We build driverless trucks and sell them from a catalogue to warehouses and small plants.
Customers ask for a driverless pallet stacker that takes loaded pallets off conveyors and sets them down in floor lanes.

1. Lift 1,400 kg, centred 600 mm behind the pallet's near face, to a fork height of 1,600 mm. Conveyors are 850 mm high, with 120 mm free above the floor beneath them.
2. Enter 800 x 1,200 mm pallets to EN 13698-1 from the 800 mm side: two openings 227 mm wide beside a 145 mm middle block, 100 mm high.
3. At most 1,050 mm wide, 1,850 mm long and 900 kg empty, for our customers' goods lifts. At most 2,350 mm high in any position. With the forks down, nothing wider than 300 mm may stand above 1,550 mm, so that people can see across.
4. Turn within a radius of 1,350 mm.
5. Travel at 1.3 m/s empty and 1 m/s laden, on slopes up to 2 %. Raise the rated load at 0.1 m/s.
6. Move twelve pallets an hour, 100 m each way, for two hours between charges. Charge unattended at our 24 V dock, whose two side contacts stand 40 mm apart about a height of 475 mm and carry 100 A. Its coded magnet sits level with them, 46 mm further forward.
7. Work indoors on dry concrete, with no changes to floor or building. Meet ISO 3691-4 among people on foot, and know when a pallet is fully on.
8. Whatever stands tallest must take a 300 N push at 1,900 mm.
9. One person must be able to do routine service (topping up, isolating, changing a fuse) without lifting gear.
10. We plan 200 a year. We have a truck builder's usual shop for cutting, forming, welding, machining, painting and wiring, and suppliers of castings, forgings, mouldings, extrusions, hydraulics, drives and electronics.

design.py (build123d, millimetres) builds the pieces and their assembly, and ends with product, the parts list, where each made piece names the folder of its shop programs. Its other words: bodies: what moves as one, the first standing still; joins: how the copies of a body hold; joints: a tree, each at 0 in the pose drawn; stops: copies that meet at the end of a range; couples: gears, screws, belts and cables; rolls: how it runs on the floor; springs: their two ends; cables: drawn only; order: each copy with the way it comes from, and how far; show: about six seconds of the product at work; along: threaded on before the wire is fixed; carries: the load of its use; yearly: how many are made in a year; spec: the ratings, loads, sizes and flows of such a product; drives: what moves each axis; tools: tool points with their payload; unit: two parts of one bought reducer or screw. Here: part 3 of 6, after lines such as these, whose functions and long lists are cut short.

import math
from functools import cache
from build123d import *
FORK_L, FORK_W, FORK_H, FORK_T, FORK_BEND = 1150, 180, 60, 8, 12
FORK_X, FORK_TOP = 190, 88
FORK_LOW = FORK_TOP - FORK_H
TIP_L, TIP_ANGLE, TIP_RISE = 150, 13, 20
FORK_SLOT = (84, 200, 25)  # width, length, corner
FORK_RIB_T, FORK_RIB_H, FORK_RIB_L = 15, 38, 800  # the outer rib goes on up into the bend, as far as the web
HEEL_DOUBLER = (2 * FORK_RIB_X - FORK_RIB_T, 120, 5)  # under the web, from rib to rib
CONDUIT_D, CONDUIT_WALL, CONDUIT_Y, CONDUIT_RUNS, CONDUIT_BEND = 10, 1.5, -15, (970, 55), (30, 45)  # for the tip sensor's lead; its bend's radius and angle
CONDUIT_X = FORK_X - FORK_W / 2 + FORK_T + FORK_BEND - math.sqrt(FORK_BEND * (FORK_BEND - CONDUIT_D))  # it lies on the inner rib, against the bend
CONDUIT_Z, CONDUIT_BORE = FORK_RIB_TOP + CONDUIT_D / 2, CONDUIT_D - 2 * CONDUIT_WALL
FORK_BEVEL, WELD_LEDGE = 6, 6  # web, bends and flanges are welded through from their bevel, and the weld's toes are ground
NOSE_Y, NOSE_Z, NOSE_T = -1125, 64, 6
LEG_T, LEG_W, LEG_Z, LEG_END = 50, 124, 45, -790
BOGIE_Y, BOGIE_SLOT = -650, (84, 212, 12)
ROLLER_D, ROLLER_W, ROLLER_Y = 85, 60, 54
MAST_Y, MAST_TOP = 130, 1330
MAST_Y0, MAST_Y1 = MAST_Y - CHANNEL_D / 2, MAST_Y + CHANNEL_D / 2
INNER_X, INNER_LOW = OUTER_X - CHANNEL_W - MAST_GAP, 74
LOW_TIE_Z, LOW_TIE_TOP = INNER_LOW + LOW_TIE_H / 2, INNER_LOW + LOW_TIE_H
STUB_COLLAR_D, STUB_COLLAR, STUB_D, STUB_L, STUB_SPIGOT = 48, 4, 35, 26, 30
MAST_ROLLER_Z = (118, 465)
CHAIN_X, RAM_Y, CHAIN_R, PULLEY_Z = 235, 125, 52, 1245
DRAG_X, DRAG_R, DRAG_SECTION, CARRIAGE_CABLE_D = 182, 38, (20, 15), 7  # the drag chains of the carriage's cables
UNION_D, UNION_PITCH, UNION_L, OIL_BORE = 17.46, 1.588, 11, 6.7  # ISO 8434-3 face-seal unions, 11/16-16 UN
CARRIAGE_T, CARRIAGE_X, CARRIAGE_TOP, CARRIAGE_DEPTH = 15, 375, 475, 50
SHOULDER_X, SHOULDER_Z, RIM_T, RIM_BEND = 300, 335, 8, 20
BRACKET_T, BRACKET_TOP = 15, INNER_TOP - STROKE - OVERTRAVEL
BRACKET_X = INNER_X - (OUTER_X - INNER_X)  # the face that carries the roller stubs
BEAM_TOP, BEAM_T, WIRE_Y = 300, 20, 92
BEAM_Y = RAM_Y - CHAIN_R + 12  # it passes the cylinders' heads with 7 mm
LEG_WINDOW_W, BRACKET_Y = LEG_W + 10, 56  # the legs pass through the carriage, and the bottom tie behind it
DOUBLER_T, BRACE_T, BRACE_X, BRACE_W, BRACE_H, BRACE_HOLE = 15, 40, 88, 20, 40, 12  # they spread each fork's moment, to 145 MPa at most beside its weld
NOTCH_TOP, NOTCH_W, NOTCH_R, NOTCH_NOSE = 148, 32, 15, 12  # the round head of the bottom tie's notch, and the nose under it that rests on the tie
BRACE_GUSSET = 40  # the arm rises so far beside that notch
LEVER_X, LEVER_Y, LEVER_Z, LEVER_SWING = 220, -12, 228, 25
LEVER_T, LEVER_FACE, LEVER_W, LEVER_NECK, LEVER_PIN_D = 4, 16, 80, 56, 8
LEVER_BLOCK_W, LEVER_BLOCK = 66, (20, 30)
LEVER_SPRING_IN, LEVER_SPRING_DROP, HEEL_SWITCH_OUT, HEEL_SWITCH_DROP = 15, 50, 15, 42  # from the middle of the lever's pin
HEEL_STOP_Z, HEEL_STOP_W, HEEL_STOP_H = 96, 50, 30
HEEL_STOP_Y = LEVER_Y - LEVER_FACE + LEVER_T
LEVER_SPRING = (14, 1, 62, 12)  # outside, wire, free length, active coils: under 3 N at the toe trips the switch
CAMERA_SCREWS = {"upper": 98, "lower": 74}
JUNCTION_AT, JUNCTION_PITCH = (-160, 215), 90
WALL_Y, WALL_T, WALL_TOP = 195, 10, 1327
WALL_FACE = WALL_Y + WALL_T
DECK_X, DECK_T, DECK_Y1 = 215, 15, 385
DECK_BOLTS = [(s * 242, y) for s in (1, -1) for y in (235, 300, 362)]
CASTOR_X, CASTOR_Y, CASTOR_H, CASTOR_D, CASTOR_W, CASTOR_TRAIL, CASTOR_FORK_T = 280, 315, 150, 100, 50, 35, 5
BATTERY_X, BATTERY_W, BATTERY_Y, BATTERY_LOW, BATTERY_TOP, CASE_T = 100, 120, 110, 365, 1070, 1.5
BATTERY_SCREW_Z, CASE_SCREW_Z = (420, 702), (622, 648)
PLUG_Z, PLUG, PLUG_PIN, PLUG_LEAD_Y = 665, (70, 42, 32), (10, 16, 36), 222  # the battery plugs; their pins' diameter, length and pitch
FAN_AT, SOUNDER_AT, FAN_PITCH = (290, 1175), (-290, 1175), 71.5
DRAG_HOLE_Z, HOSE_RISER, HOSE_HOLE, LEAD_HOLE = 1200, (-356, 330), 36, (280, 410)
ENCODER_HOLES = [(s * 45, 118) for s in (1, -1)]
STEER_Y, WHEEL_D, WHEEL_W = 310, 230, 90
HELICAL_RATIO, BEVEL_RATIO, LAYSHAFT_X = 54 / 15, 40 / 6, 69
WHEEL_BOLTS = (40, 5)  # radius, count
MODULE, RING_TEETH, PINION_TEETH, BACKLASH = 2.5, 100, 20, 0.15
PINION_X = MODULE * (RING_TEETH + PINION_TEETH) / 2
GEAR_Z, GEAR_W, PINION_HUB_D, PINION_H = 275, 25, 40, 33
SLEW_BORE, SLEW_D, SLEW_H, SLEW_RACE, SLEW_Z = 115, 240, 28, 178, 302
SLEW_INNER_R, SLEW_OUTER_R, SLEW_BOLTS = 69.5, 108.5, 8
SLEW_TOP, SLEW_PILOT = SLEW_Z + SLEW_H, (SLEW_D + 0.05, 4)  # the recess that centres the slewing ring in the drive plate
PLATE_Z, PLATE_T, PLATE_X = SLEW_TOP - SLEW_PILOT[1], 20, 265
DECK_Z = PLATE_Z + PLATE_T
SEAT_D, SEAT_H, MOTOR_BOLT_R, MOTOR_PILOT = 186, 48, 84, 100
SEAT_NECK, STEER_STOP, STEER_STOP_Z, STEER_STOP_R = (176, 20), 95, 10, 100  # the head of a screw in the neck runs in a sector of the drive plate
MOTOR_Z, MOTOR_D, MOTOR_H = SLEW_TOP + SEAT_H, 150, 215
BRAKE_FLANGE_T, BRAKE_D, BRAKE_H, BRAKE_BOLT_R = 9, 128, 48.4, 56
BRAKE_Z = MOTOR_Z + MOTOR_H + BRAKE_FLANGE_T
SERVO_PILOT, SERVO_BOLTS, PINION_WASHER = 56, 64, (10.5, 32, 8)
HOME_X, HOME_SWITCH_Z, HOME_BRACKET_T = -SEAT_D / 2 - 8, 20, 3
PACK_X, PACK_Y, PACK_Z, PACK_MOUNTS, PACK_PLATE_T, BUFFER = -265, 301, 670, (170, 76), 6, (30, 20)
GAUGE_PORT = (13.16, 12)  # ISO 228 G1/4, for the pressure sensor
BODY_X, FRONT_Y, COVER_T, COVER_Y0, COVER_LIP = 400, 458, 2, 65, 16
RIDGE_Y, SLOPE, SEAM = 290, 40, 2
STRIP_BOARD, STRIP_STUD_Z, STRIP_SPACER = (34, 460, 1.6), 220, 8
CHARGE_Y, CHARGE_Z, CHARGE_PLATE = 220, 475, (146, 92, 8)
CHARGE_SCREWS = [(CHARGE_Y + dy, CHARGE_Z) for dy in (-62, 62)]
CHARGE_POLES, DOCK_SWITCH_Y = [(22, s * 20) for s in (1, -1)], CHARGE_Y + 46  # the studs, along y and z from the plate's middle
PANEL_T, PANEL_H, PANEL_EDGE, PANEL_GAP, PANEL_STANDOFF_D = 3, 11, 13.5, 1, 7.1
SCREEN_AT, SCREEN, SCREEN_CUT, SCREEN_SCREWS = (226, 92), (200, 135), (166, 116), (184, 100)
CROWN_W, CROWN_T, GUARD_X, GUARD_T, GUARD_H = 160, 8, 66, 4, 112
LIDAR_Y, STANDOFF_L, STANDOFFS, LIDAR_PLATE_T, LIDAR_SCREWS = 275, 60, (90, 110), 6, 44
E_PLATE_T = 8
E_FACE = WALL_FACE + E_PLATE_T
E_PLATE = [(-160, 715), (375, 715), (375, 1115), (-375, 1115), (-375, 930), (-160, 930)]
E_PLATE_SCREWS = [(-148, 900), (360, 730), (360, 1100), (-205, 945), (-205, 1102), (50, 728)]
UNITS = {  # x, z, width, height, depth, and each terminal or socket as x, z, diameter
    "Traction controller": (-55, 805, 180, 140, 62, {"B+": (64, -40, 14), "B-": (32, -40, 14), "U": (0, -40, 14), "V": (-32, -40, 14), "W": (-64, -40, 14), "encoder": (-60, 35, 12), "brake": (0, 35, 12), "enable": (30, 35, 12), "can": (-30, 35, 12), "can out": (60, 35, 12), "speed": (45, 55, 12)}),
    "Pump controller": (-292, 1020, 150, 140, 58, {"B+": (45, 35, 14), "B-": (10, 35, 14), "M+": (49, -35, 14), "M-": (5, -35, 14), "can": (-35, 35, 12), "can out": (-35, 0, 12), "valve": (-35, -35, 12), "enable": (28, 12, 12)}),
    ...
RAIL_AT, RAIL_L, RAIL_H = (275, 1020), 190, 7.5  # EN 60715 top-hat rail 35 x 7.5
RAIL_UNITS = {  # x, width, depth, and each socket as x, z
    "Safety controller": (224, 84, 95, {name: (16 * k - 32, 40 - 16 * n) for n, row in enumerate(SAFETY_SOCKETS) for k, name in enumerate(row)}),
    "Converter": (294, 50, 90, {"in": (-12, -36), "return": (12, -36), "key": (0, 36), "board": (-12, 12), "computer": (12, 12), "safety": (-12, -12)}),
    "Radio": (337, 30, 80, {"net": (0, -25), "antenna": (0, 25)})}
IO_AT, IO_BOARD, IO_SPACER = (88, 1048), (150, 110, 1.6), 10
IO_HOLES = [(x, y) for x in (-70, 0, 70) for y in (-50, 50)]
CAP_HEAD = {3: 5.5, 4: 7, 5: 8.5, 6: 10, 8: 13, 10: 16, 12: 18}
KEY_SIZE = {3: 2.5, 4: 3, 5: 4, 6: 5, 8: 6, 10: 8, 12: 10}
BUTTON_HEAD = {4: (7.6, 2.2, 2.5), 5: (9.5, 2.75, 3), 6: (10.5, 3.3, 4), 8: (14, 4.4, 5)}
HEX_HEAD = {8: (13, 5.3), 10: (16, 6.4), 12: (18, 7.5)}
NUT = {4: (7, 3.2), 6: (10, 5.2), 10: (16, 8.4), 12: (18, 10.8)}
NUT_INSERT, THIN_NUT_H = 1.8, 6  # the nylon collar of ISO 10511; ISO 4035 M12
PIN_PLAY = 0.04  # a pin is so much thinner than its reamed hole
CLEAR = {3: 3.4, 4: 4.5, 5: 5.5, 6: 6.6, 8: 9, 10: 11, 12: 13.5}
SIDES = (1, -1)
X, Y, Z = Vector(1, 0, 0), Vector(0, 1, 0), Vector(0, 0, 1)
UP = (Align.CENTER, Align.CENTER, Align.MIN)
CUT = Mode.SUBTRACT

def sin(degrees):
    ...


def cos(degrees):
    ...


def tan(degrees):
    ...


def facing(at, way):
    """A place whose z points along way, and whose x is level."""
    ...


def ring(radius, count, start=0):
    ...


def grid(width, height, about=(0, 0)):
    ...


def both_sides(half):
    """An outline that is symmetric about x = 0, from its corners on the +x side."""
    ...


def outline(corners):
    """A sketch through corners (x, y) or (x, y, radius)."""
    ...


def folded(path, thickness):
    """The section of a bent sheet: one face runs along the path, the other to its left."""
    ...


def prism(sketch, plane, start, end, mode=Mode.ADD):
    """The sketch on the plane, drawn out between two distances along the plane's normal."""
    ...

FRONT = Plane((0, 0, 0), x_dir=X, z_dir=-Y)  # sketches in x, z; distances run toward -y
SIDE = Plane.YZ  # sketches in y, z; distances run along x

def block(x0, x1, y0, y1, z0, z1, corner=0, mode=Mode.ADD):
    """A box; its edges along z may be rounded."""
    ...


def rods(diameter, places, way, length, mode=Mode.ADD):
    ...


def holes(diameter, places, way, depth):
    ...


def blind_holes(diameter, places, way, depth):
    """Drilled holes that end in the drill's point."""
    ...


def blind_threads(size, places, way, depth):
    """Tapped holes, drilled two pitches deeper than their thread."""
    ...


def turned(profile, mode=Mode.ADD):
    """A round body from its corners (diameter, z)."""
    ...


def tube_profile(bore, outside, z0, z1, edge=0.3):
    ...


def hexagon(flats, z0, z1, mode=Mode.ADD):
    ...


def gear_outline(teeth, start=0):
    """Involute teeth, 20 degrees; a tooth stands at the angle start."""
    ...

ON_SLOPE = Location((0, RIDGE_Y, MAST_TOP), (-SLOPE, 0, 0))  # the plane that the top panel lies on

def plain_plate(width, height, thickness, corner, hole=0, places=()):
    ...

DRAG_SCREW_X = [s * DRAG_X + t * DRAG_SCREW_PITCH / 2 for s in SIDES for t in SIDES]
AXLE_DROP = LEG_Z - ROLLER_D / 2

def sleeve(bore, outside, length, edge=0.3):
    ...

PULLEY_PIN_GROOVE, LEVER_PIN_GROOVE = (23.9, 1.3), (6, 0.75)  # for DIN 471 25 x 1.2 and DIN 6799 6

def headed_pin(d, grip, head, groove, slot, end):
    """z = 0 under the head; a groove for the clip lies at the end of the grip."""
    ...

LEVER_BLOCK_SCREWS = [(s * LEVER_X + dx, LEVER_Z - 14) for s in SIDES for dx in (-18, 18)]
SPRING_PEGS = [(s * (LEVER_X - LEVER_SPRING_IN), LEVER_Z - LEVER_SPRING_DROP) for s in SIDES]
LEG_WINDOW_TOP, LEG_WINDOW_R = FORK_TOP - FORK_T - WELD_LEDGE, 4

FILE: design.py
def make_roller_bracket():
    low, front, under_rim = MAST_ROLLER_Z[0] - 32, MAST_Y + 36, CARRIAGE_TOP - RIM_T - 2
    head, nose = BRACKET_Y + NOTCH_W, LOW_TIE_TOP + NOTCH_NOSE
    notch = [(BRACKET_Y, NOTCH_TOP, NOTCH_R), (head, NOTCH_TOP, NOTCH_R), (head, nose, 12), (MAST_Y0 - 6, nose, 8), (MAST_Y0 - 6, LOW_TIE_TOP), (MAST_Y0 + 6, LOW_TIE_TOP, 4)]
    rim = [(CARRIAGE_T, FORK_LOW), (BRACKET_Y, FORK_LOW), *notch, (MAST_Y0 + 6, low, 15), (front, low, 25), (front, BRACKET_TOP, 15),
           (MAST_Y0, BRACKET_TOP), (CARRIAGE_DEPTH + 5, under_rim), (CARRIAGE_T, under_rim)]
    with BuildPart() as bracket:
        prism(outline(rim), SIDE, -BRACKET_T / 2, BRACKET_T / 2)
        holes(STUB_SPIGOT, [(-BRACKET_T / 2, MAST_Y, z) for z in MAST_ROLLER_Z], X, BRACKET_T)
    return bracket.part


def make_anchor_beam():
    end, chain_y = BRACKET_X - BRACKET_T, RAM_Y - CHAIN_R
    half = [(end, CARRIAGE_T), (end, BEAM_Y), (DRAG_X - 28, BEAM_Y, 8), (DRAG_X - 52, CARRIAGE_DEPTH + 5, 10), (30, CARRIAGE_DEPTH + 5, 10), (12, WIRE_Y + 10, 8)]
    with BuildPart() as beam:
        prism(outline(both_sides(half)), Plane.XY, -BEAM_T, 0)
        holes(CLEAR[12], [(s * CHAIN_X, chain_y) for s in SIDES], -Z, BEAM_T)
        blind_threads(5, [(x, BEAM_Y, -BEAM_T / 2) for x in DRAG_SCREW_X], -Y, 10)
        holes(6, [(0, WIRE_Y)], -Z, BEAM_T)
    return beam.part


def make_bracket_doubler():
    """Stands behind the fork's outer rib, and bridges the notch of the roller bracket."""
    top, front = BEAM_TOP - BEAM_T, BEAM_Y
    rim = [(CARRIAGE_T, FORK_LOW), (BRACKET_Y, FORK_LOW), (BRACKET_Y, NOTCH_TOP, NOTCH_R), (front, NOTCH_TOP), (front, top), (CARRIAGE_T, top)]
    with BuildPart() as doubler:
        prism(outline(rim), SIDE, -DOUBLER_T / 2, DOUBLER_T / 2)
    return doubler.part


RIB_FACE, DOUBLER_FACE = FORK_X - LEG_WINDOW_W / 2, BRACKET_X - BRACKET_T - DOUBLER_T


def make_heel_brace():
    """Its post stands behind the fork's inner flange and rib, up to the anchor beam; its arm backs the web as far as the bracket's doubler."""
    arm, top = FORK_TOP - FORK_T + BRACE_H, BEAM_TOP - BEAM_T
    gusset = [(DOUBLER_FACE, arm + BRACE_GUSSET), (DOUBLER_FACE - 10, arm + BRACE_GUSSET), (DOUBLER_FACE - BRACE_GUSSET, arm, 20)]
    rim = [(BRACE_X, FORK_LOW), (RIB_FACE, FORK_LOW), (RIB_FACE, LEG_WINDOW_TOP, LEG_WINDOW_R), (DOUBLER_FACE, LEG_WINDOW_TOP), *gusset,
           (BRACE_X + 2 * BRACE_W, arm, 10), (BRACE_X + BRACE_W, top), (BRACE_X, top)]
    with BuildPart() as brace:
        prism(outline(rim), FRONT, -BRACE_T / 2, BRACE_T / 2)
        blind_holes(BRACE_HOLE, [(BRACE_X, 0, CONDUIT_Z)], X, CONDUIT_X - BRACE_X)  # the tip sensor's lead leaves here, away from the leg
        holes(CONDUIT_BORE, [(CONDUIT_X, -BRACE_T / 2, CONDUIT_Z)], Y, BRACE_T)  # open at the back, so that a rod can turn the lead into the cross hole
    return brace.part


def make_heel_stop():
    """The pallet presses the lever flat onto it, so that neither lever nor switch takes the truck's push."""
    with BuildPart() as stop:
        block(-HEEL_STOP_W / 2, HEEL_STOP_W / 2, HEEL_STOP_Y, 0, 0, HEEL_STOP_H)
    return stop.part


def fork_blank():
    half = [(FORK_W / 2, -FORK_H), (FORK_W / 2, 0, FORK_BEND + FORK_T)]
    width, length, corner = FORK_SLOT
    with BuildPart() as fork:
        prism(folded(both_sides(half), FORK_T), FRONT, 0, FORK_L - TIP_L)
        block(-width / 2, width / 2, BOGIE_Y - length / 2, BOGIE_Y + length / 2, -FORK_T, 0, corner, CUT)
    return fork.part


FORK_BEVELS = {  # the tilt of each flat of the heel's bevel, and a point where it leaves the outer face
    tilt: Vector(math.copysign(FORK_W / 2 - FORK_T - FORK_BEND, tilt), 0, 0) + Vector(sin(tilt), 0, cos(tilt) - 1) * (FORK_BEND + FORK_T) for tilt in range(-90, 91, 45)}


def make_fork():
    with BuildPart() as fork:
        add(fork_blank())
        for tilt, at in FORK_BEVELS.items():  # the weld fills them
            prism(outline([(0, -FORK_BEVEL), (0, 1), (-FORK_BEVEL - 1, 1)]), Plane(Location(at, (0, tilt, 0)) * SIDE.location), -FORK_W, FORK_W, CUT)
    return fork.part


def make_fork_rib():
    with BuildPart() as rib:
        prism(outline([(0, 0), (0, FORK_RIB_H), (50 - FORK_RIB_L, FORK_RIB_H), (-FORK_RIB_L, 15), (-FORK_RIB_L, 0)]), SIDE, -FORK_RIB_T / 2, FORK_RIB_T / 2)
    return rib.part


def make_outer_fork_rib():
    """Bevelled to lie in the bend, it ties the web to the flange where the roller bracket pulls hardest. It turns end for end for the other fork."""
    half, top = FORK_RIB_T / 2, FORK_RIB_H + FORK_BEND
    with BuildPart() as rib:
        prism(outline([(-half, 0), (half, 0), (half, FORK_RIB_H), (half - FORK_BEND, top), (-half, top)]), FRONT, -FORK_RIB_L / 2, FORK_RIB_L / 2)
    return rib.part


def make_heel_doubler():
    width, length, t = HEEL_DOUBLER
    with BuildPart() as doubler:
        block(-width / 2, width / 2, -length, 0, -t, 0)
    return doubler.part


CONDUIT_WAY = Vector(sin(CONDUIT_BEND[1]), -cos(CONDUIT_BEND[1]))
CONDUIT_TANGENT = CONDUIT_BEND[0] * tan(CONDUIT_BEND[1] / 2)
CONDUIT_KNEE = -Y * (CONDUIT_RUNS[0] + CONDUIT_TANGENT)
CONDUIT_MOUTH = CONDUIT_KNEE + CONDUIT_WAY * (CONDUIT_TANGENT + CONDUIT_RUNS[1])


def make_fork_conduit():
    """It keeps the lead beside the leg's path, and turns in toward the sensor beyond the leg's end."""
    with BuildPart() as conduit:
        with BuildLine() as line:
            FilletPolyline((0, 0, 0), CONDUIT_KNEE, CONDUIT_MOUTH, radius=CONDUIT_BEND[0])
        with BuildSketch(FRONT):
            Circle(CONDUIT_D / 2)
            Circle(CONDUIT_BORE / 2, mode=CUT)
        sweep(path=line.wire())
    return conduit.part


def make_fork_tip():
    """A short channel whose flanges run together and rise toward the nose."""
    outer = FORK_BEND + FORK_T
    root, side = FORK_W / 2 - outer * cos(TIP_ANGLE), (TIP_L - 8) / cos(TIP_ANGLE)
    nose = root - side * sin(TIP_ANGLE)
    along = Plane((root, 0, 0), x_dir=(cos(TIP_ANGLE), -sin(TIP_ANGLE), 0), z_dir=(-sin(TIP_ANGLE), -cos(TIP_ANGLE), 0))
    across = Plane((root, 0, 0), x_dir=-along.z_dir, z_dir=along.x_dir)
    with BuildPart() as tip:
        with BuildSketch(along):
            Rectangle(outer, outer, align=(Align.MIN, Align.MAX))
            with Locations((0, -outer)):
                Circle(outer, mode=Mode.INTERSECT)
                Circle(FORK_BEND, mode=CUT)
        extrude(amount=side)
        prism(outline([(0, -outer), (0, -FORK_H), (-side / 3, -FORK_H, 100), (-side, TIP_RISE - FORK_H, 6), (-side, -outer)]), across, FORK_BEND, outer)
        mirror(about=Plane.YZ)
        prism(outline(both_sides([(root, 0), (nose, 8 - TIP_L), (nose - 10, -TIP_L, 12)])), Plane.XY, -FORK_T, 0)
    return tip.part


def make_nose_plate():
    with BuildPart() as plate:
        prism(outline(both_sides([(24, -16, 4), (24, FORK_TOP - FORK_T - NOSE_Z)])), FRONT, -NOSE_T, 0)
        holes(12, [(0, 0, 0)], Y, NOSE_T)
    return plate.part


def heel_lever():
    """Hangs from its pin at the origin; its toe reaches out past the fork on the +x side."""
    t, half, neck = LEVER_T, LEVER_W / 2, LEVER_NECK / 2
    top, pad, bar, toe = 12, -30, (-110, -135), (85, 108, -198)
    with BuildPart() as lever:
        prism(folded([(-half, -LEVER_Y), (-half, -LEVER_FACE, 2 * t), (half, -LEVER_FACE, 2 * t), (half, -LEVER_Y)], t), Plane.XY, pad, top)
        # The ears' upper corners meet the carriage plate at the outer end of the swing.
        out_stop = (-LEVER_Y - top * sin(LEVER_SWING)) / cos(LEVER_SWING)
        prism(outline([(out_stop, top), (out_stop + 1.5, 5), (10, 0), (10, pad), (20, pad), (20, top)]), SIDE, -half, half, CUT)
        holes(LEVER_PIN_D + 0.2, [(-half, 0, 0)], X, LEVER_W)
        blade = [(-neck, pad), (-neck, bar[0] + 22), (-neck - 8, bar[0] + 10), (-neck - 8, bar[1], 3), (toe[0], bar[1], 3), (toe[0], toe[2], 3), (toe[1], toe[2], 3), (toe[1], bar[0], 3), (neck, bar[0], 5), (neck, pad)]
        prism(outline(blade), FRONT, LEVER_FACE - t, LEVER_FACE)
    return lever.part


def make_right_heel_lever():
    return heel_lever()


def make_left_heel_lever():
    with BuildPart() as lever:
        add(mirror(heel_lever(), Plane.YZ, mode=Mode.PRIVATE))
    return lever.part


def make_lever_block():
    """About the pin; its back lies on the carriage plate."""
    with BuildPart() as hinge:
        block(-LEVER_BLOCK_W / 2, LEVER_BLOCK_W / 2, -LEVER_Y - LEVER_BLOCK[0], -LEVER_Y, 8 - LEVER_BLOCK[1], 8)
        holes(LEVER_PIN_D, [(-LEVER_BLOCK_W / 2, 0, 0)], X, LEVER_BLOCK_W)
        holes(6, [(x - LEVER_X, -LEVER_Y, z - LEVER_Z) for x, z in LEVER_BLOCK_SCREWS if x > 0], -Y, 20)
    return hinge.part


def make_lever_pin():
    return headed_pin(LEVER_PIN_D - PIN_PLAY, LEVER_W + 0.4, (12, 2), *LEVER_PIN_GROOVE, 3)


LEVERS = [Location((s * LEVER_X, LEVER_Y, LEVER_Z), (-LEVER_SWING, 0, 0)) for s in SIDES]
LEVER_PEGS = [at * Pos(-s * LEVER_SPRING_IN, LEVER_T - LEVER_FACE, -LEVER_SPRING_DROP) for at, s in zip(LEVERS, SIDES)]
SPRING_SEATS = [(Vector(x, 0, z), peg.position) for (x, z), peg in zip(SPRING_PEGS, LEVER_PEGS)]
SPRING_END = 1.6  # the coil's rim touches the slanted seat this far before its middle does
SPRING_L = (SPRING_SEATS[0][1] - SPRING_SEATS[0][0]).length - 2 * SPRING_END


def make_lever_spring():
    with BuildPart() as spring:
        Cylinder(LEVER_SPRING[0] / 2, SPRING_L, align=UP)
        Hole(LEVER_SPRING[0] / 2 - LEVER_SPRING[1])
    return spring.part


def make_barrel_sensor():
    """M12 x 1, its face at z = 0, looking along +z."""
    with BuildPart() as sensor:
        turned([(0, 0), (10.5, 0), (10.5, -2), (12, -2), (12, -42), (10, -42), (10, -46), (0, -46)])
    return sensor.part


SENSOR_NUT = (17, 4)  # across flats, height


def make_sensor_nut():
    with BuildPart() as nut:
        hexagon(SENSOR_NUT[0], 0, SENSOR_NUT[1])
        Hole(12 / 2)
    return nut.part


def window_camera(name, width, height, lenses):
    """Looks out through a window of the carriage, along +z; its flange lies on the plate's back at z = 0."""
    reach = CAMERA_SCREWS[name]
    with BuildPart() as camera:
        block(-reach - 7, reach + 7, -height / 2 - 12, height / 2 + 12, -4, 0, 5)
        block(-width / 2, width / 2, -height / 2, height / 2, -26, 10, 6)
        holes(CLEAR[5], [(s * reach, 0, 0) for s in SIDES], -Z, 4)
        holes(14, [(x, 0, 10) for x in lenses], -Z, 2)
    return camera.part


def make_pallet_camera():
    return window_camera("upper", 150, 28, (-50, 0, 50))


def make_range_sensor():
    return window_camera("lower", 66, 64, (-15, 15))


def make_junction_box():
    with BuildPart() as box:
        block(-25, 25, -JUNCTION_PITCH / 2 - 7, JUNCTION_PITCH / 2 + 7, 0, 4, 5)
        block(-25, 25, -37, 37, 4, 22, 4)
        holes(CLEAR[5], [(0, s * JUNCTION_PITCH / 2) for s in SIDES], Z, 4)
    return box.part

def make_height_encoder():
    with BuildPart() as encoder:
        prism(outline(both_sides([(55, 84, 6), (55, 150, 6)])), Plane.XY, 0, 6)
        prism(outline([(82, 6), (152, 6), (152, 80, 20), (82, 80, 6)]), SIDE, -32, 32)
        rods(10, [(0, WIRE_Y, 80)], Z, 12)
        rods(12, [(32, 135, 45)], X, 14)
        holes(CLEAR[8], ENCODER_HOLES, Z, 6)
    return encoder.part


# ---------------------------------------------------------------- batteries

MODULE_W, MODULE_Y = BATTERY_W - 2 * CASE_T - 4, BATTERY_Y + CASE_T
PLUG_PINS = [(s * PLUG_PIN[2] / 2, WALL_Y, PLUG_Z) for s in SIDES]


def make_battery():
    with BuildPart() as battery:
        block(-MODULE_W / 2, MODULE_W / 2, MODULE_Y, WALL_Y, BATTERY_LOW, BATTERY_TOP - 6, 3)
        holes(PLUG_PIN[0], PLUG_PINS, -Y, PLUG_PIN[1] + 1)  # the sunk contacts of its socket
        holes(8, [(0, WALL_Y, z) for z in BATTERY_SCREW_Z], -Y, 16)
        holes(6, [(0, MODULE_Y, z) for z in CASE_SCREW_Z], Y, 12)
    return battery.part


def make_battery_plug():
    """Pulled by its grip, it cuts its module off; a service charger then goes into the same socket."""
    width, depth, height = PLUG
    with BuildPart() as plug:
        prism(outline(both_sides([(width / 2, PLUG_Z - height / 2, 4), (width / 2, PLUG_Z + height / 2, 4)])), FRONT, -WALL_Y - depth, -WALL_Y)
        rods(PLUG_PIN[0], PLUG_PINS, -Y, PLUG_PIN[1])
        grip = [(width / 2 - 4, WALL_Y + depth), (width / 2 - 4, WALL_Y + depth + 24, 10)]
        prism(folded(both_sides(grip), 6), Plane.XY, PLUG_Z - 6, PLUG_Z + 6)
    return plug.part


def make_battery_case():
    half, t = BATTERY_W / 2, CASE_T
    with BuildPart() as case:
        prism(folded([(-half, WALL_Y - 1), (-half, BATTERY_Y, 2 * t), (half, BATTERY_Y, 2 * t), (half, WALL_Y - 1)], t), Plane.XY, BATTERY_LOW + 1, BATTERY_TOP - 5)
        prism(folded([(WALL_Y - 1, BATTERY_TOP), (BATTERY_Y, BATTERY_TOP, 2 * t), (BATTERY_Y, BATTERY_TOP - 5)], t), SIDE, 2 * t + 1 - half, half - 2 * t - 1)  # the lid
        holes(CLEAR[6], [(0, BATTERY_Y, z) for z in CASE_SCREW_Z], Y, t)
    return case.part



SLEW_INNER_HOLES, SLEW_OUTER_HOLES = ring(SLEW_INNER_R, SLEW_BOLTS, 22.5), ring(SLEW_OUTER_R, SLEW_BOLTS, 22.5)
MOTOR_HOLES, BRAKE_HOLES = ring(MOTOR_BOLT_R, 4, 45), ring(BRAKE_BOLT_R, 3, 90)
SERVO_HOLES = grid(SERVO_BOLTS, SERVO_BOLTS, (PINION_X, 0))
HOME_HOLES = [(HOME_X - 32, s * 12) for s in SIDES]
MOTOR_SHAFT, SERVO_SHAFT = (20, 6, 2.8), (25, 8, 3.3)  # diameter; width of the key and depth of the hub's keyway, DIN 6885
SHAFT_D = MOTOR_SHAFT[0]
AXLE_Z = WHEEL_D / 2
SEAT_BORE_Z = 22  # the floor of the counterbores in the motor seat


def keyway(shaft, z0, z1):
    d, width, depth = shaft
    block(0, d / 2 + depth, -width / 2, width / 2, z0, z1, mode=CUT)


PLATE_HOLE = SEAT_NECK[0] + 6


def drive_plate_blank(servo_hole):
    rear, front = WALL_FACE + 3 - STEER_Y, DECK_Y1 - STEER_Y
    apex, far = -CAP_HEAD[10] / 2 / sin(STEER_STOP), 2 * STEER_STOP_R
    ends = [(apex + far * cos(STEER_STOP), s * far * sin(STEER_STOP)) for s in SIDES]
    with BuildSketch() as sector:  # its ends stop the steering 5 degrees past its range
        Circle(STEER_STOP_R)
        add(outline([(apex, 0), ends[0], (far, far), (far, -far), ends[1]]), mode=Mode.INTERSECT)
    with BuildPart() as plate:
        block(-PLATE_X, PLATE_X, rear, front, 0, PLATE_T, 12)
        Cylinder(SLEW_D / 2 + 6, PLATE_T, align=UP)
        holes(PLATE_HOLE, [(0, 0)], Z, PLATE_T)
        prism(sector.sketch, Plane.XY, 0, PLATE_T, CUT)
        holes(servo_hole, [(PINION_X, 0)], Z, PLATE_T)
    return plate.part


def make_drive_plate():
    """About the steering axis. The recess of the slewing ring and the seat of the servo set the gears' centre distance."""
    with BuildPart() as plate:
        add(drive_plate_blank(SERVO_PILOT))
        holes(SLEW_PILOT[0], [(0, 0)], Z, SLEW_PILOT[1])
        holes(8, SLEW_OUTER_HOLES, Z, PLATE_T)
        blind_threads(6, [(x, y, PLATE_T) for x, y in SERVO_HOLES], -Z, 10)
        holes(5, HOME_HOLES, Z, PLATE_T)
        holes(12, [(x, y - STEER_Y) for x, y in DECK_BOLTS], Z, PLATE_T)
    return plate.part


def make_slew_outer_ring():
    race = SLEW_RACE + 0.1
    with BuildPart() as outer:
        turned([(race, 0), (SLEW_D - 2, 0), (SLEW_D, 1), (SLEW_D, SLEW_H - 1), (SLEW_D - 2, SLEW_H), (race, SLEW_H), (race, 20), (race + 12, SLEW_H / 2), (race, 8)])
        holes(CLEAR[8], SLEW_OUTER_HOLES, Z, SLEW_H)
        holes(14, SLEW_OUTER_HOLES, Z, 8.6)
    return outer.part


def make_slew_inner_ring():
    with BuildPart() as inner:
        turned([(SLEW_BORE, 0), (SLEW_RACE, 0), (SLEW_RACE, 8), (SLEW_RACE + 12, SLEW_H / 2), (SLEW_RACE, 20), (SLEW_RACE, SLEW_H), (SLEW_BORE, SLEW_H)])
        holes(CLEAR[8], SLEW_INNER_HOLES, Z, SLEW_H)
    return inner.part


RING_BOSS = (SLEW_RACE - 10, SLEW_Z - GEAR_Z)  # it touches the inner ring only


def make_ring_gear():
    with BuildPart() as gear:
        prism(gear_outline(RING_TEETH), Plane.XY, 0, GEAR_W)
        Cylinder(RING_BOSS[0] / 2, RING_BOSS[1], align=UP)
        holes(SLEW_BORE, [(0, 0)], Z, RING_BOSS[1])
        holes(CLEAR[8], SLEW_INNER_HOLES, Z, RING_BOSS[1])
    return gear.part


def make_pinion():
    """A screw in the shaft's end clamps it against the shaft's shoulder."""
    with BuildPart() as pinion:
        prism(gear_outline(PINION_TEETH, 180 / PINION_TEETH), Plane.XY, 0, GEAR_W)
        Cylinder(PINION_HUB_D / 2, PINION_H, align=UP)
        holes(SERVO_SHAFT[0], [(0, 0)], Z, PINION_H)
        keyway(SERVO_SHAFT, 0, PINION_H)
    return pinion.part


def make_pinion_washer():
    """Thick enough to bridge the pinion's bore under the screw's preload."""
    return sleeve(*PINION_WASHER, 0.5)


def keyed_shaft(shaft, z0, z1, keys):
    """A motor's shaft with its keys, each from and to a height."""
    d, width, depth = shaft
    turned(tube_profile(0, d - 0.02, z0, z1, 0.8))
    for low, high in keys:
        block(d / 2 - 3.5, d / 2 + depth - 0.3, 0.02 - width / 2, width / 2 - 0.02, low, high)


SERVO_TOP, SERVO_SHOULDER, SERVO_END = 235, GEAR_Z + PINION_H - DECK_Z, GEAR_Z + 1 - DECK_Z  # from the top of the drive plate
SERVO_NOSE, SERVO_JOURNAL = SERVO_SHOULDER + 2, 32


def make_steering_motor():
    """Servo and planetary gearbox, whose nose carries the output bearings down to the pinion; z = 0 on the drive plate."""
    with BuildPart() as servo:
        block(-40, 40, -40, 40, 0, 12, 6)
        turned([(0, SERVO_NOSE), (SERVO_PILOT - 1.04, SERVO_NOSE), (SERVO_PILOT - 0.04, SERVO_NOSE + 0.5), (SERVO_PILOT - 0.04, 0), (72, 0), (72, 78), (62, 84), (62, 96), (0, 96)])
        prism(outline([(x, y, 10) for x, y in ring(30 * math.sqrt(2), 4, 45)]), Plane.XY, 96, 205)
        rods(54, [(0, 0, 205)], Z, SERVO_TOP - 205)
        rods(16, [(0, 26, z) for z in (185, 220)], Y, 18)
        holes(SERVO_JOURNAL + 0.08, [(0, 0, SERVO_NOSE)], Z, 22 - SERVO_NOSE)
        holes(CLEAR[6], grid(SERVO_BOLTS, SERVO_BOLTS), Z, 12)
    return servo.part


def make_steering_shaft():
    with BuildPart() as shaft:
        keyed_shaft(SERVO_SHAFT, SERVO_END, 0, [(SERVO_END + 2, SERVO_SHOULDER - 2)])
        rods(SERVO_JOURNAL, [(0, 0, SERVO_SHOULDER)], Z, 21.9 - SERVO_SHOULDER)
        blind_threads(10, [(0, 0, SERVO_END)], Z, 22)  # DIN 332 DR M10
    return shaft.part


def make_motor_seat():
    low, (neck, neck_top) = SEAT_BORE_Z, SEAT_NECK
    with BuildPart() as seat:
        turned([(MOTOR_PILOT + 1, -8), (SLEW_BORE - 2.05, -8), (SLEW_BORE - 0.05, -7), (SLEW_BORE - 0.05, 0), (RING_BOSS[0], 0), (RING_BOSS[0], 2), (neck, 2), (neck, neck_top), (SEAT_D, neck_top),
                (SEAT_D, SEAT_H - 0.5), (SEAT_D - 1, SEAT_H), (MOTOR_PILOT + 1, SEAT_H), (MOTOR_PILOT, SEAT_H - 0.5), (MOTOR_PILOT, -7.5)])
        holes(CLEAR[8], SLEW_INNER_HOLES, Z, SEAT_H)
        holes(14, [(x, y, low) for x, y in SLEW_INNER_HOLES], Z, SEAT_H)
        blind_threads(8, [(x, y, SEAT_H) for x, y in MOTOR_HOLES], -Z, 20)
        blind_threads(6, [(-SEAT_D / 2, 0, DECK_Z + HOME_SWITCH_Z - SLEW_TOP)], X, 12)
        blind_threads(10, [(neck / 2, 0, STEER_STOP_Z)], -X, 28)
    return seat.part


HELICAL_Z, HELICAL_W, CROWN_D = WHEEL_D + 10, 15, 132
HELICAL_PINION_D = 2 * LAYSHAFT_X / (1 + HELICAL_RATIO)


def gearbox_input(play, mode=Mode.ADD):
    """Helical pinion, the collar between its bearings, and the quill."""
    for diameter, z0, z1 in ((HELICAL_PINION_D, HELICAL_Z, GEAR_Z), (44, GEAR_Z, GEAR_Z + 14), (34, GEAR_Z, SLEW_Z + 20)):
        rods(diameter + play, [(0, 0, z0 - play)], Z, z1 - z0 + 2 * play, mode)


def layshaft(play, mode=Mode.ADD):
    """Helical wheel above, bevel pinion below."""
    with Locations((LAYSHAFT_X, 0, AXLE_Z + CROWN_D / 2 - 20)):
        Cone(7, CROWN_D / BEVEL_RATIO / 2, 20, align=UP, mode=mode)
    rods(CROWN_D / BEVEL_RATIO + play, [(LAYSHAFT_X, 0, AXLE_Z + CROWN_D / 2 - 8 * bool(play))], Z, HELICAL_Z - AXLE_Z - CROWN_D / 2 + 9, mode)
    rods(HELICAL_PINION_D * HELICAL_RATIO - 1 + 20 * play, [(LAYSHAFT_X, 0, HELICAL_Z - play)], Z, HELICAL_W + 2 * play, mode)


def make_gear_case():
    """Helical stage in the head, bevel stage beside the wheel; the teeth are the unit's own and stay undrawn."""
    axle = lambda x: (x, 0, AXLE_Z)
    with BuildPart() as case:
        turned([(0, WHEEL_D + 6), (190, WHEEL_D + 6, 10), (200, GEAR_Z), (SLEW_BORE - 0.05, GEAR_Z), (SLEW_BORE - 0.05, SLEW_Z + 12), (SLEW_BORE - 2.05, SLEW_Z + 13), (0, SLEW_Z + 13)])
        rods(124, [(LAYSHAFT_X, 0, WHEEL_D + 6)], Z, GEAR_Z - WHEEL_D - 10)
        prism(outline(both_sides([(62, AXLE_Z), (42, WHEEL_D + 12)])), SIDE, 50, 88)
        rods(152, [axle(50)], X, 50)
        rods(120, [axle(100)], X, 8)
        rods(100, [axle(24)], X, 26)
        rods(10, [(108, y, AXLE_Z + z) for y, z in ring(48, 6)], X, 4)
        rods(16, [(100, 0, AXLE_Z - 68), (88, 0, WHEEL_D - 25)], X, 7)  # drain plug and breather
        holes(45.06, [axle(24)], X, 70)
        holes(CROWN_D + 6, [axle(57)], X, 34.1)
        gearbox_input(0.1, CUT)
        layshaft(0.1, CUT)
        holes(8, [(x, y, GEAR_Z) for x, y in SLEW_INNER_HOLES], -Z, 18)
    return case.part


def make_gearbox_input():
    with BuildPart() as quill:
        gearbox_input(0)
        holes(SHAFT_D, [(0, 0, SLEW_Z - 22)], Z, 42)
        keyway(MOTOR_SHAFT, SLEW_Z - 22, SLEW_Z + 20)
    return quill.part


def make_gearbox_layshaft():
    with BuildPart() as shaft:
        layshaft(0)
    return shaft.part


WHEEL_WEB = (-10, 2)  # along the axle


def make_gearbox_output():
    with BuildPart() as flange:
        turned([(0, -10), (48, -10), (49.95, -9), (49.95, WHEEL_WEB[1]), (112, WHEEL_WEB[1]), (112, 23.9), (45, 23.9), (45, 84), (CROWN_D - 42, 84), (CROWN_D - 42, 76.5),
                (CROWN_D, 79.5), (CROWN_D, 91), (45, 91), (45, 93.9), (0, 93.9)])
        holes(12, [(x, y, WHEEL_WEB[1]) for x, y in ring(*WHEEL_BOLTS)], Z, 22)
    return flange.part


def make_wheel_rim():
    half = WHEEL_W / 2
    with BuildPart() as rim:
        turned([(50, WHEEL_WEB[0]), (150, WHEEL_WEB[0], 8), (168, -half), (190, -half), (190, half), (168, half), (160, WHEEL_WEB[1], 8), (50, WHEEL_WEB[1])])
        holes(CLEAR[12], [(x, y, WHEEL_WEB[0]) for x, y in ring(*WHEEL_BOLTS)], Z, 12)
    return rim.part


def make_wheel_tyre():
    with BuildPart() as tyre:
        turned([(190, -WHEEL_W / 2), (WHEEL_D, 3 - WHEEL_W / 2, 8), (WHEEL_D, WHEEL_W / 2 - 3, 8), (190, WHEEL_W / 2)])
    return tyre.part


MOTOR_POLES = [(x, 93, 170) for x in (-22, 0, 22)]
ROTOR = (84, 35, 180)  # diameter, from and to above the flange


def make_traction_motor():
    """z = 0 under its flange."""
    with BuildPart() as motor:
        turned([(SHAFT_D + 0.06, -4), (MOTOR_PILOT - 0.05, -4), (MOTOR_PILOT - 0.05, 0), (SEAT_D, 0), (SEAT_D, 12), (MOTOR_D - 6, 12), (MOTOR_D - 6, MOTOR_H, 5), (SHAFT_D + 0.06, MOTOR_H),
                (SHAFT_D + 0.06, ROTOR[2] + 0.1), (ROTOR[0] + 1, ROTOR[2] + 0.1), (ROTOR[0] + 1, ROTOR[1] - 0.1), (SHAFT_D + 0.06, ROTOR[1] - 0.1)])
        for z in range(40, 200, 20):  # cooling ribs
            turned([(MOTOR_D - 8, z), (MOTOR_D, z), (MOTOR_D, z + 8), (MOTOR_D - 8, z + 8)])
        block(-36, 36, 66, 106, 95, 160, 6)
        rods(15, [(x, y, z - 10) for x, y, z in MOTOR_POLES], Z, 10)
        holes(CLEAR[8], MOTOR_HOLES, Z, 12)
        holes(6, [(x, y, MOTOR_H) for x, y in BRAKE_HOLES], -Z, 15)
    return motor.part


def make_traction_rotor():
    brake = BRAKE_Z - MOTOR_Z
    with BuildPart() as rotor:
        keyed_shaft(MOTOR_SHAFT, SLEW_Z - 20 - MOTOR_Z, brake + 24, [(SLEW_Z - 14 - MOTOR_Z, SLEW_Z + 18 - MOTOR_Z), (brake + 2, brake + 18)])
        rods(ROTOR[0], [(0, 0, ROTOR[1])], Z, ROTOR[2] - ROTOR[1])
        rods(10, [(0, 0, brake + 24)], Z, BRAKE_H)
    return rotor.part


MOTOR_ENCODER_HOLES = [(s * 36, 0) for s in SIDES]


def make_brake_flange():
    """The steel face that the disc runs on; it takes the heat of a stop, and is changed with the disc."""
    with BuildPart() as flange:
        turned(tube_profile(45, BRAKE_D - 1, -BRAKE_FLANGE_T, 0, 0.5))
        holes(6.4, BRAKE_HOLES, -Z, BRAKE_FLANGE_T)
    return flange.part


def make_brake_body():
    with BuildPart() as brake:
        turned([(35, 9.05), (BRAKE_D - 1, 9.05), (BRAKE_D - 1, 16), (BRAKE_D, 16), (BRAKE_D, BRAKE_H - 1.2), (BRAKE_D - 2.4, BRAKE_H), (35, BRAKE_H)])
        rods(10, BRAKE_HOLES, Z, 10)
        rods(9, [(*ring(BRAKE_D / 2 - 2, 1, 60)[0], 30)], (cos(60), sin(60), 0), 10)
        holes(6.4, BRAKE_HOLES, Z, BRAKE_H)
        holes(4, [(x, y, BRAKE_H) for x, y in MOTOR_ENCODER_HOLES], -Z, 10)
    return brake.part


def make_brake_disc():
    with BuildPart() as disc:
        turned([(SHAFT_D, 0.05), (100, 0.05), (100, 9), (34, 9), (34, 20), (SHAFT_D, 20)])
        keyway(MOTOR_SHAFT, 0, 20)
    return disc.part


def make_motor_encoder():
    with BuildPart() as encoder:
        block(-42, 42, -12, 12, 0, 3, 6)
        turned(tube_profile(0, 58, 0, 32, 1.5))
        rods(10, [(0, 27, 18)], Y, 10)
        holes(10.1, [(0, 0)], Z, 26)
        holes(CLEAR[4], MOTOR_ENCODER_HOLES, Z, 3)
    return encoder.part


def make_home_bracket():
    """Holds the switch that finds the straight-ahead screw on the motor seat; z = 0 on the drive plate."""
    t = HOME_BRACKET_T
    with BuildPart() as bracket:
        prism(folded([(HOME_X - 42, 0), (HOME_X - 10, 0, 2 * t), (HOME_X - 10, 32)], t), FRONT, -20, 20)
        holes(CLEAR[5], HOME_HOLES, Z, t)
        holes(12, [(HOME_X - 10, 0, HOME_SWITCH_Z)], -X, t)
    return bracket.part


# ---------------------------------------------------------------- hydraulic power pack

PACK_BACK = WALL_FACE + BUFFER[1] + PACK_PLATE_T - PACK_Y
PACK_SCREWS = [(s * 41, 0) for s in SIDES]
PACK_PORT = Vector(HOSE_RISER[0] - PACK_X, HOSE_RISER[1] - PACK_Y, -34)
PACK_POLES = [(x, 34, 260) for x in (22, -22)]
PACK_VALVE, PACK_GAUGE = Vector(25, 112, 0), Vector(-65, -25, 0)
PACK_FLANGE_HOLES, PACK_FLANGE_T, TANK_NECK = grid(108, 108), 8, 114


def make_pack_plate():
    with BuildPart() as plate:
        add(plain_plate(PACK_MOUNTS[0] + 32, PACK_MOUNTS[1] + 32, PACK_PLATE_T, 10, CLEAR[8], grid(*PACK_MOUNTS)))
        holes(CLEAR[10], PACK_SCREWS, Z, PACK_PLATE_T)
    return plate.part


def make_pack_manifold():
    with BuildPart() as manifold:
        block(-65, 65, PACK_BACK, 70, -40, 40, 3)
        rods(22, [(-65, PACK_PORT.Y, 0)], -X, 40)  # the elbow of the pressure port
        rods(21, [PACK_PORT + Z * UNION_L], Z, -PACK_PORT.Z - UNION_L)
        rods(UNION_D, [PACK_PORT], Z, UNION_L)
        holes(OIL_BORE, [PACK_PORT], Z, -PACK_PORT.Z)
        holes(GAUGE_PORT[0], [PACK_GAUGE], X, GAUGE_PORT[1] + 2)  # on the cylinders' side of the check valve
        rods(36, [(PACK_VALVE.X, 70, 0)], Y, PACK_VALVE.Y - 70)  # the lowering valve's coil
        rods(22, [(-30, 70, z) for z in (-18, 18)], Y, 20)  # relief valve and hand lowering screw
        holes(10, [(x, PACK_BACK, z) for x, z in PACK_SCREWS], Y, 20)
        holes(6, [(x, y, 40) for x, y in PACK_FLANGE_HOLES], -Z, 14)
        rods(TANK_NECK, [(0, 0, -40)], -Z, 14)
    return manifold.part


GAUGE_PLUG = Vector(0, 24, 34)


def make_pressure_sensor():
    with BuildPart() as sensor:
        rods(GAUGE_PORT[0], [(0, 0, 0)], -Z, GAUGE_PORT[1])
        hexagon(22, 0, 8)
        turned(tube_profile(0, 20, 8, 43, 1))
        rods(12, [GAUGE_PLUG], -Y, GAUGE_PLUG.Y)  # its angled plug turns to suit
    return sensor.part


def make_pack_tank():
    """Filled to 3.3 l, well under its filler, it keeps 1.3 l over the strainer when the two rods have taken their 2 l."""
    with BuildPart() as tank:
        block(-73, 73, -83, 87, -250, -58, 25)
        fillet(tank.edges().group_by(Axis.Z)[0], 10)
        turned([(0, -58), (TANK_NECK + 6, -58), (TANK_NECK + 6, -40), (TANK_NECK - 0.1, -40), (TANK_NECK - 0.1, -54), (0, -54)])  # the neck, pushed over its spigot
        rods(28, [(0, 74, -84)], (0, 1, 0.6), 36)  # filler and breather
    return tank.part


def make_tank_clip():
    neck = TANK_NECK + 6
    with BuildPart() as clip:
        turned([(neck, -54), (neck + 1.6, -54), (neck + 1.6, -42), (neck, -42)])
        block(-10, 10, neck / 2 + 0.4, neck / 2 + 11, -55, -41, 3)
        rods(8, [(10, neck / 2 + 6, -48)], X, 9)
    return clip.part


def make_pack_motor():
    with BuildPart() as motor:
        turned([(0, 40), (110, 40), (110, 55), (126, 55), (126, 250, 8), (0, 250)])
        rods(14, PACK_POLES, -Z, 12)
        block(-63, 63, -63, 63, 40, 40 + PACK_FLANGE_T, 9)
        holes(CLEAR[6], [(x, y, 40) for x, y in PACK_FLANGE_HOLES], Z, PACK_FLANGE_T)
    return motor.part


def make_buffer():
    with BuildPart() as buffer:
        turned([(0, -10), (8, -10), (8, 0), (BUFFER[0], 0), (BUFFER[0], BUFFER[1]), (0, BUFFER[1])])
        holes(8, [(0, 0, BUFFER[1])], -Z, 9)
    return buffer.part


# ---------------------------------------------------------------- electrics

FLANGE_T, TERMINAL_H = 4, 10


def unit_screws(name):
    """Large units have a screw at each corner, narrow ones one at each end."""
    x, z, width, height = UNITS[name][:4]
    if min(width, height) > 80:
        return grid(width - 12, height - 12, (x, z))
    return [(x + s * (width / 2 - 6) * (width > height), z + s * (height / 2 - 6) * (width < height)) for s in SIDES]


def on_plate(x, z, out=0):
    """Seen from the front; its own x runs along -x."""
    return Location(Plane((x, E_FACE + out, z), x_dir=-X, z_dir=Y))


RAIL_SCREWS = [(RAIL_AT[0] + s * (RAIL_L / 2 - 7), RAIL_AT[1]) for s in SIDES]
IO_SCREWS = [(IO_AT[0] - x, IO_AT[1] + y) for x, y in IO_HOLES]


def make_electrical_plate():
    through = lambda d, places: holes(d, [(x, 0, z) for x, z in places], Y, E_PLATE_T)
    with BuildPart() as plate:
        prism(outline([(*corner, 8) for corner in E_PLATE]), FRONT, -E_PLATE_T, 0)
        through(CLEAR[6], E_PLATE_SCREWS)
        through(5, [at for name in UNITS for at in unit_screws(name)] + RAIL_SCREWS)
        through(3, IO_SCREWS)
    return plate.part


def make_unit(name):
    """A bought controller or contactor: its flange, case, terminals and sockets."""
    x, z, width, height, depth, terminals = UNITS[name]
    wide = width > height
    with BuildPart() as unit:
        block(-width / 2, width / 2, -height / 2, height / 2, 0, FLANGE_T, 5)
        half = (width / 2 - (12 if wide else 2), height / 2 - (2 if wide else 12))
        block(-half[0], half[0], -half[1], half[1], FLANGE_T, depth, 5)
        chamfer(unit.edges().group_by(Axis.Z)[-1], 2)
        for dx, dz, diameter in terminals.values():
            rods(diameter, [(-dx, dz, depth)], Z, TERMINAL_H)
        holes(CLEAR[5], [(x - sx, sz - z) for sx, sz in unit_screws(name)], Z, FLANGE_T)
    return unit.part


def make_rail():
    half = [(0, 0), (13.5, 0), (13.5, RAIL_H - 1), (17.5, RAIL_H - 1), (17.5, RAIL_H), (12.5, RAIL_H), (12.5, 1), (0, 1)]
    with BuildPart() as rail:
        prism(outline(both_sides(half[1:-1])), SIDE, -RAIL_L / 2, RAIL_L / 2)
        holes(CLEAR[5], [(x - RAIL_AT[0], 0) for x, _ in RAIL_SCREWS], Z, 1)
    return rail.part


def make_rail_unit(name):
    _, width, depth, sockets = RAIL_UNITS[name]
    foot = [(13.7, RAIL_H - 3), (13.7, RAIL_H - 1), (17.5, RAIL_H - 1), (17.5, RAIL_H)]
    with BuildPart() as unit:
        prism(outline(both_sides([(50, RAIL_H - 3), (50, depth, 4)])), SIDE, -width / 2, width / 2)
        prism(outline(both_sides([(17.5, 0), (17.5, RAIL_H)])), SIDE, -width, width, CUT)
        for s in SIDES:  # the catches that snap behind the rail's lips
            block(-width / 2, width / 2, s * (foot[2][0] - 0.6), s * foot[2][0], foot[0][1], foot[1][1])
        rods(9, [(-dx, dz, depth) for dx, dz in sockets.values()], Z, TERMINAL_H)
    return unit.part


def make_io_board():
    return plain_plate(*IO_BOARD, 3, 3.2, IO_HOLES)


STRIP_PLUG = (0, 200)


def make_strip_board():
    return plain_plate(*STRIP_BOARD, 3, 4.3, [(0, s * STRIP_STUD_Z) for s in SIDES])


def vent_unit(depth):
    block(-40, 40, -40, 40, 0, depth, 5)
    holes(CLEAR[4], grid(FAN_PITCH, FAN_PITCH), Z, depth)


def make_fan_frame():
    with BuildPart() as frame:
        vent_unit(25)
        holes(76, [(0, 0, 3)], Z, 22)
        holes(26, ring(24, 4, 45), Z, 3)
    return frame.part


def make_fan_rotor():
    with BuildPart() as rotor:
        rods(32, [(0, 0, 3)], Z, 20)
        for k in range(7):
            with Locations(Rot(0, 0, 360 * k / 7) * Pos(25, 0, 13) * Rot(35, 0, 0)):
                Box(21, 18, 1.2)
    return rotor.part


def make_sounder():
    with BuildPart() as sounder:
        vent_unit(4)
        turned([(0, 4), (74, 4), (74, 22), (50, 38, 3), (0, 38)])
    return sounder.part


def make_charge_plate():
    width, height, t = CHARGE_PLATE
    with BuildPart() as plate:
        block(-width / 2, width / 2, -height / 2, height / 2, 0, t, 12)
        for _, z in CHARGE_POLES:
            block(-52, 52, z - 12, z + 12, t - 3, t, 4, CUT)
        holes(10, CHARGE_POLES, Z, t)
        holes(CLEAR[5], [(y - CHARGE_Y, 0) for y, _ in CHARGE_SCREWS], Z, t)
    return plate.part


def make_charge_contact():
    with BuildPart() as contact:
        block(-52, 52, -12, 12, CHARGE_PLATE[2] - 3, CHARGE_PLATE[2] + 1, 4)
        rods(10, [(CHARGE_POLES[0][0], 0, CHARGE_PLATE[2] - 3)], -Z, 28)
    return contact.part


def make_screen_case():
    with BuildPart() as case:
        block(-SCREEN[0] / 2, SCREEN[0] / 2, -SCREEN[1] / 2, SCREEN[1] / 2, 0, 8, 8)
        chamfer(case.edges().group_by(Axis.Z)[-1], 1.5)
        block(1 - SCREEN_CUT[0] / 2, SCREEN_CUT[0] / 2 - 1, 1 - SCREEN_CUT[1] / 2, SCREEN_CUT[1] / 2 - 1, -34, 0, 4)
        block(-79, 79, -46, 46, 6, 8, mode=CUT)
        holes(4, grid(*SCREEN_SCREWS), Z, 6.5)
    return case.part


def make_screen_glass():
    with BuildPart() as glass:
        block(-79, 79, -46, 46, 6, 7.5)
    return glass.part


def panel_stem(panel):
    """The threaded body of a 22 mm control; z = 0 on the panel's face."""
    rods(22, [(0, 0, 0)], -Z, panel + 10)


def make_stop_collar():
    with BuildPart() as collar:
        turned([(0, 0), (29.5, 0), (29.5, 11, 1.2), (0, 11)])
        panel_stem(COVER_T)
    return collar.part


def make_stop_head():
    with BuildPart() as head:
        turned([(0, 11), (18, 11), (18, 16), (40, 16, 1.5), (40, 33, 9), (0, 33)])
    return head.part


def make_contact_block():
    """Ring nut and contacts of a 22 mm control; z = 0 on the panel's back."""
    with BuildPart() as contacts:
        rods(29, [(0, 0, 0)], -Z, 12)
        block(-14.5, 14.5, -14.5, 14.5, -18, -12, 2)
        block(-10, 10, -19, 19, -42, -18)
        holes(22, [(0, 0, 0)], -Z, 11)
    return contacts.part


def make_push_button():
    with BuildPart() as button:
        turned([(0, 0), (30, 0), (30, 10, 1.5), (24, 10), (24, 8), (23, 8), (23, 11, 1), (0, 11)])
        panel_stem(PANEL_T - 1)
    return button.part


def make_key_switch():
    with BuildPart() as switch:
        turned([(0, 0), (30, 0), (30, 10, 1.5), (20, 10), (20, 16, 1), (0, 16)])
        prism(outline(both_sides([(4, 16), (4, 22), (12, 26, 3), (12, 44, 8)])), SIDE, -1, 1)
        panel_stem(PANEL_T - 1)
    return switch.part


def make_selector():
    with BuildPart() as selector:
        turned([(0, 0), (30, 0), (30, 10, 1.5), (23, 10), (23, 14, 1), (0, 14)])
        block(-3.5, 3.5, -13, 13, 14, 26, 2)
        panel_stem(PANEL_T - 1)
    return selector.part


def make_round_lamp():
    with BuildPart() as lamp:
        turned([(0, 0), (50, 0), (50, 5), (46, 5), (46, 14, 8), (0, 14)])
        panel_stem(COVER_T)
    return lamp.part


# ---------------------------------------------------------------- fasteners; z = 0 on the face that bears, the shank toward -z

def shank(d, length):
    return [(0, -length), (d - 1.2, -length), (d, 0.6 - length)]


@cache
def make_screw(standard):
    kind, size = standard.split()
    d, length = (int(v) for v in size[1:].split("x"))
    with BuildPart() as screw:
        if kind == "ISO4762":
            turned([*shank(d, length), (d, 0), (CAP_HEAD[d], 0), (CAP_HEAD[d], 0.9 * d), (CAP_HEAD[d] - 0.2 * d, d), (0, d)])
            hexagon(KEY_SIZE[d], 0.45 * d, d, CUT)
        elif kind == "ISO7380":
            head, height, key = BUTTON_HEAD[d]
            turned([*shank(d, length), (d, 0), (head, 0), (head, 0.15 * height), (0.75 * head, 0.75 * height), (0.4 * head, height), (0, height)])
            hexagon(key, 0.4 * height, height, CUT)
        elif kind == "ISO4026":
            turned([*shank(d, length), (d, 0), (0, 0)])
            hexagon(d / 2, -d / 2, 0, CUT)
        else:
            turned([*shank(d, length), (d, 0), (0, 0)])
            hexagon(HEX_HEAD[d][0], 0, HEX_HEAD[d][1])
    return screw.part


def make_nut(d, height=None):
    with BuildPart() as nut:
        hexagon(NUT[d][0], 0, height or NUT[d][1])
        Hole(d / 2)
    return nut.part


def make_lock_nut(d):
    flats, height = NUT[d]
    with BuildPart() as nut:
        hexagon(flats, 0, height)
        turned([(0, height), (flats - 0.5, height), (0.8 * flats, height + NUT_INSERT), (0, height + NUT_INSERT)])
        Hole(d / 2)
    return nut.part


def make_weld_stud(d, length):
    """ISO 13918 PT; it stands on the sheet at z = 0."""
    with BuildPart() as stud:
        turned([(0, 0), (d + 1.5, 0), (d + 1.5, 1), (d, 1), (d, length - 0.6), (d - 1.2, length), (0, length)])
    return stud.part


def make_standoff():
    with BuildPart() as standoff:
        hexagon(10, 0, STANDOFF_L)
        rods(6, [(0, 0, 0)], -Z, CROWN_T)
        holes(6, [(0, 0, STANDOFF_L)], -Z, 14)
    return standoff.part


# ---------------------------------------------------------------- where each copy stands

HERE = [Location()]
STEERED = Pos(0, STEER_Y, 0)
PANEL_FACE = ON_SLOPE * Pos(0, 0, PANEL_GAP + PANEL_H)
PANEL_BACK = PANEL_FACE * Pos(0, 0, -PANEL_T)
NORMAL = Vector(0, sin(SLOPE), cos(SLOPE))
PACK = Pos(PACK_X, PACK_Y, PACK_Z)
OUTWARD = {s: Rot(0, 0, 90 - 90 * s) for s in SIDES}
OVER = {s: Rot(0, 90 - 90 * s, 0) for s in SIDES}
BOGIES = [Vector(s * FORK_X, BOGIE_Y, LEG_Z) for s in SIDES]
LOAD_AXLES = [at + Vector(0, s * ROLLER_Y, -AXLE_DROP) for at in BOGIES for s in SIDES]
CASTORS = [Vector(s * CASTOR_X, CASTOR_Y, CASTOR_H) for s in SIDES]
MAST_STUBS = [facing((s * INNER_X, MAST_Y, z), s * X) for s in SIDES for z in MAST_ROLLER_Z]
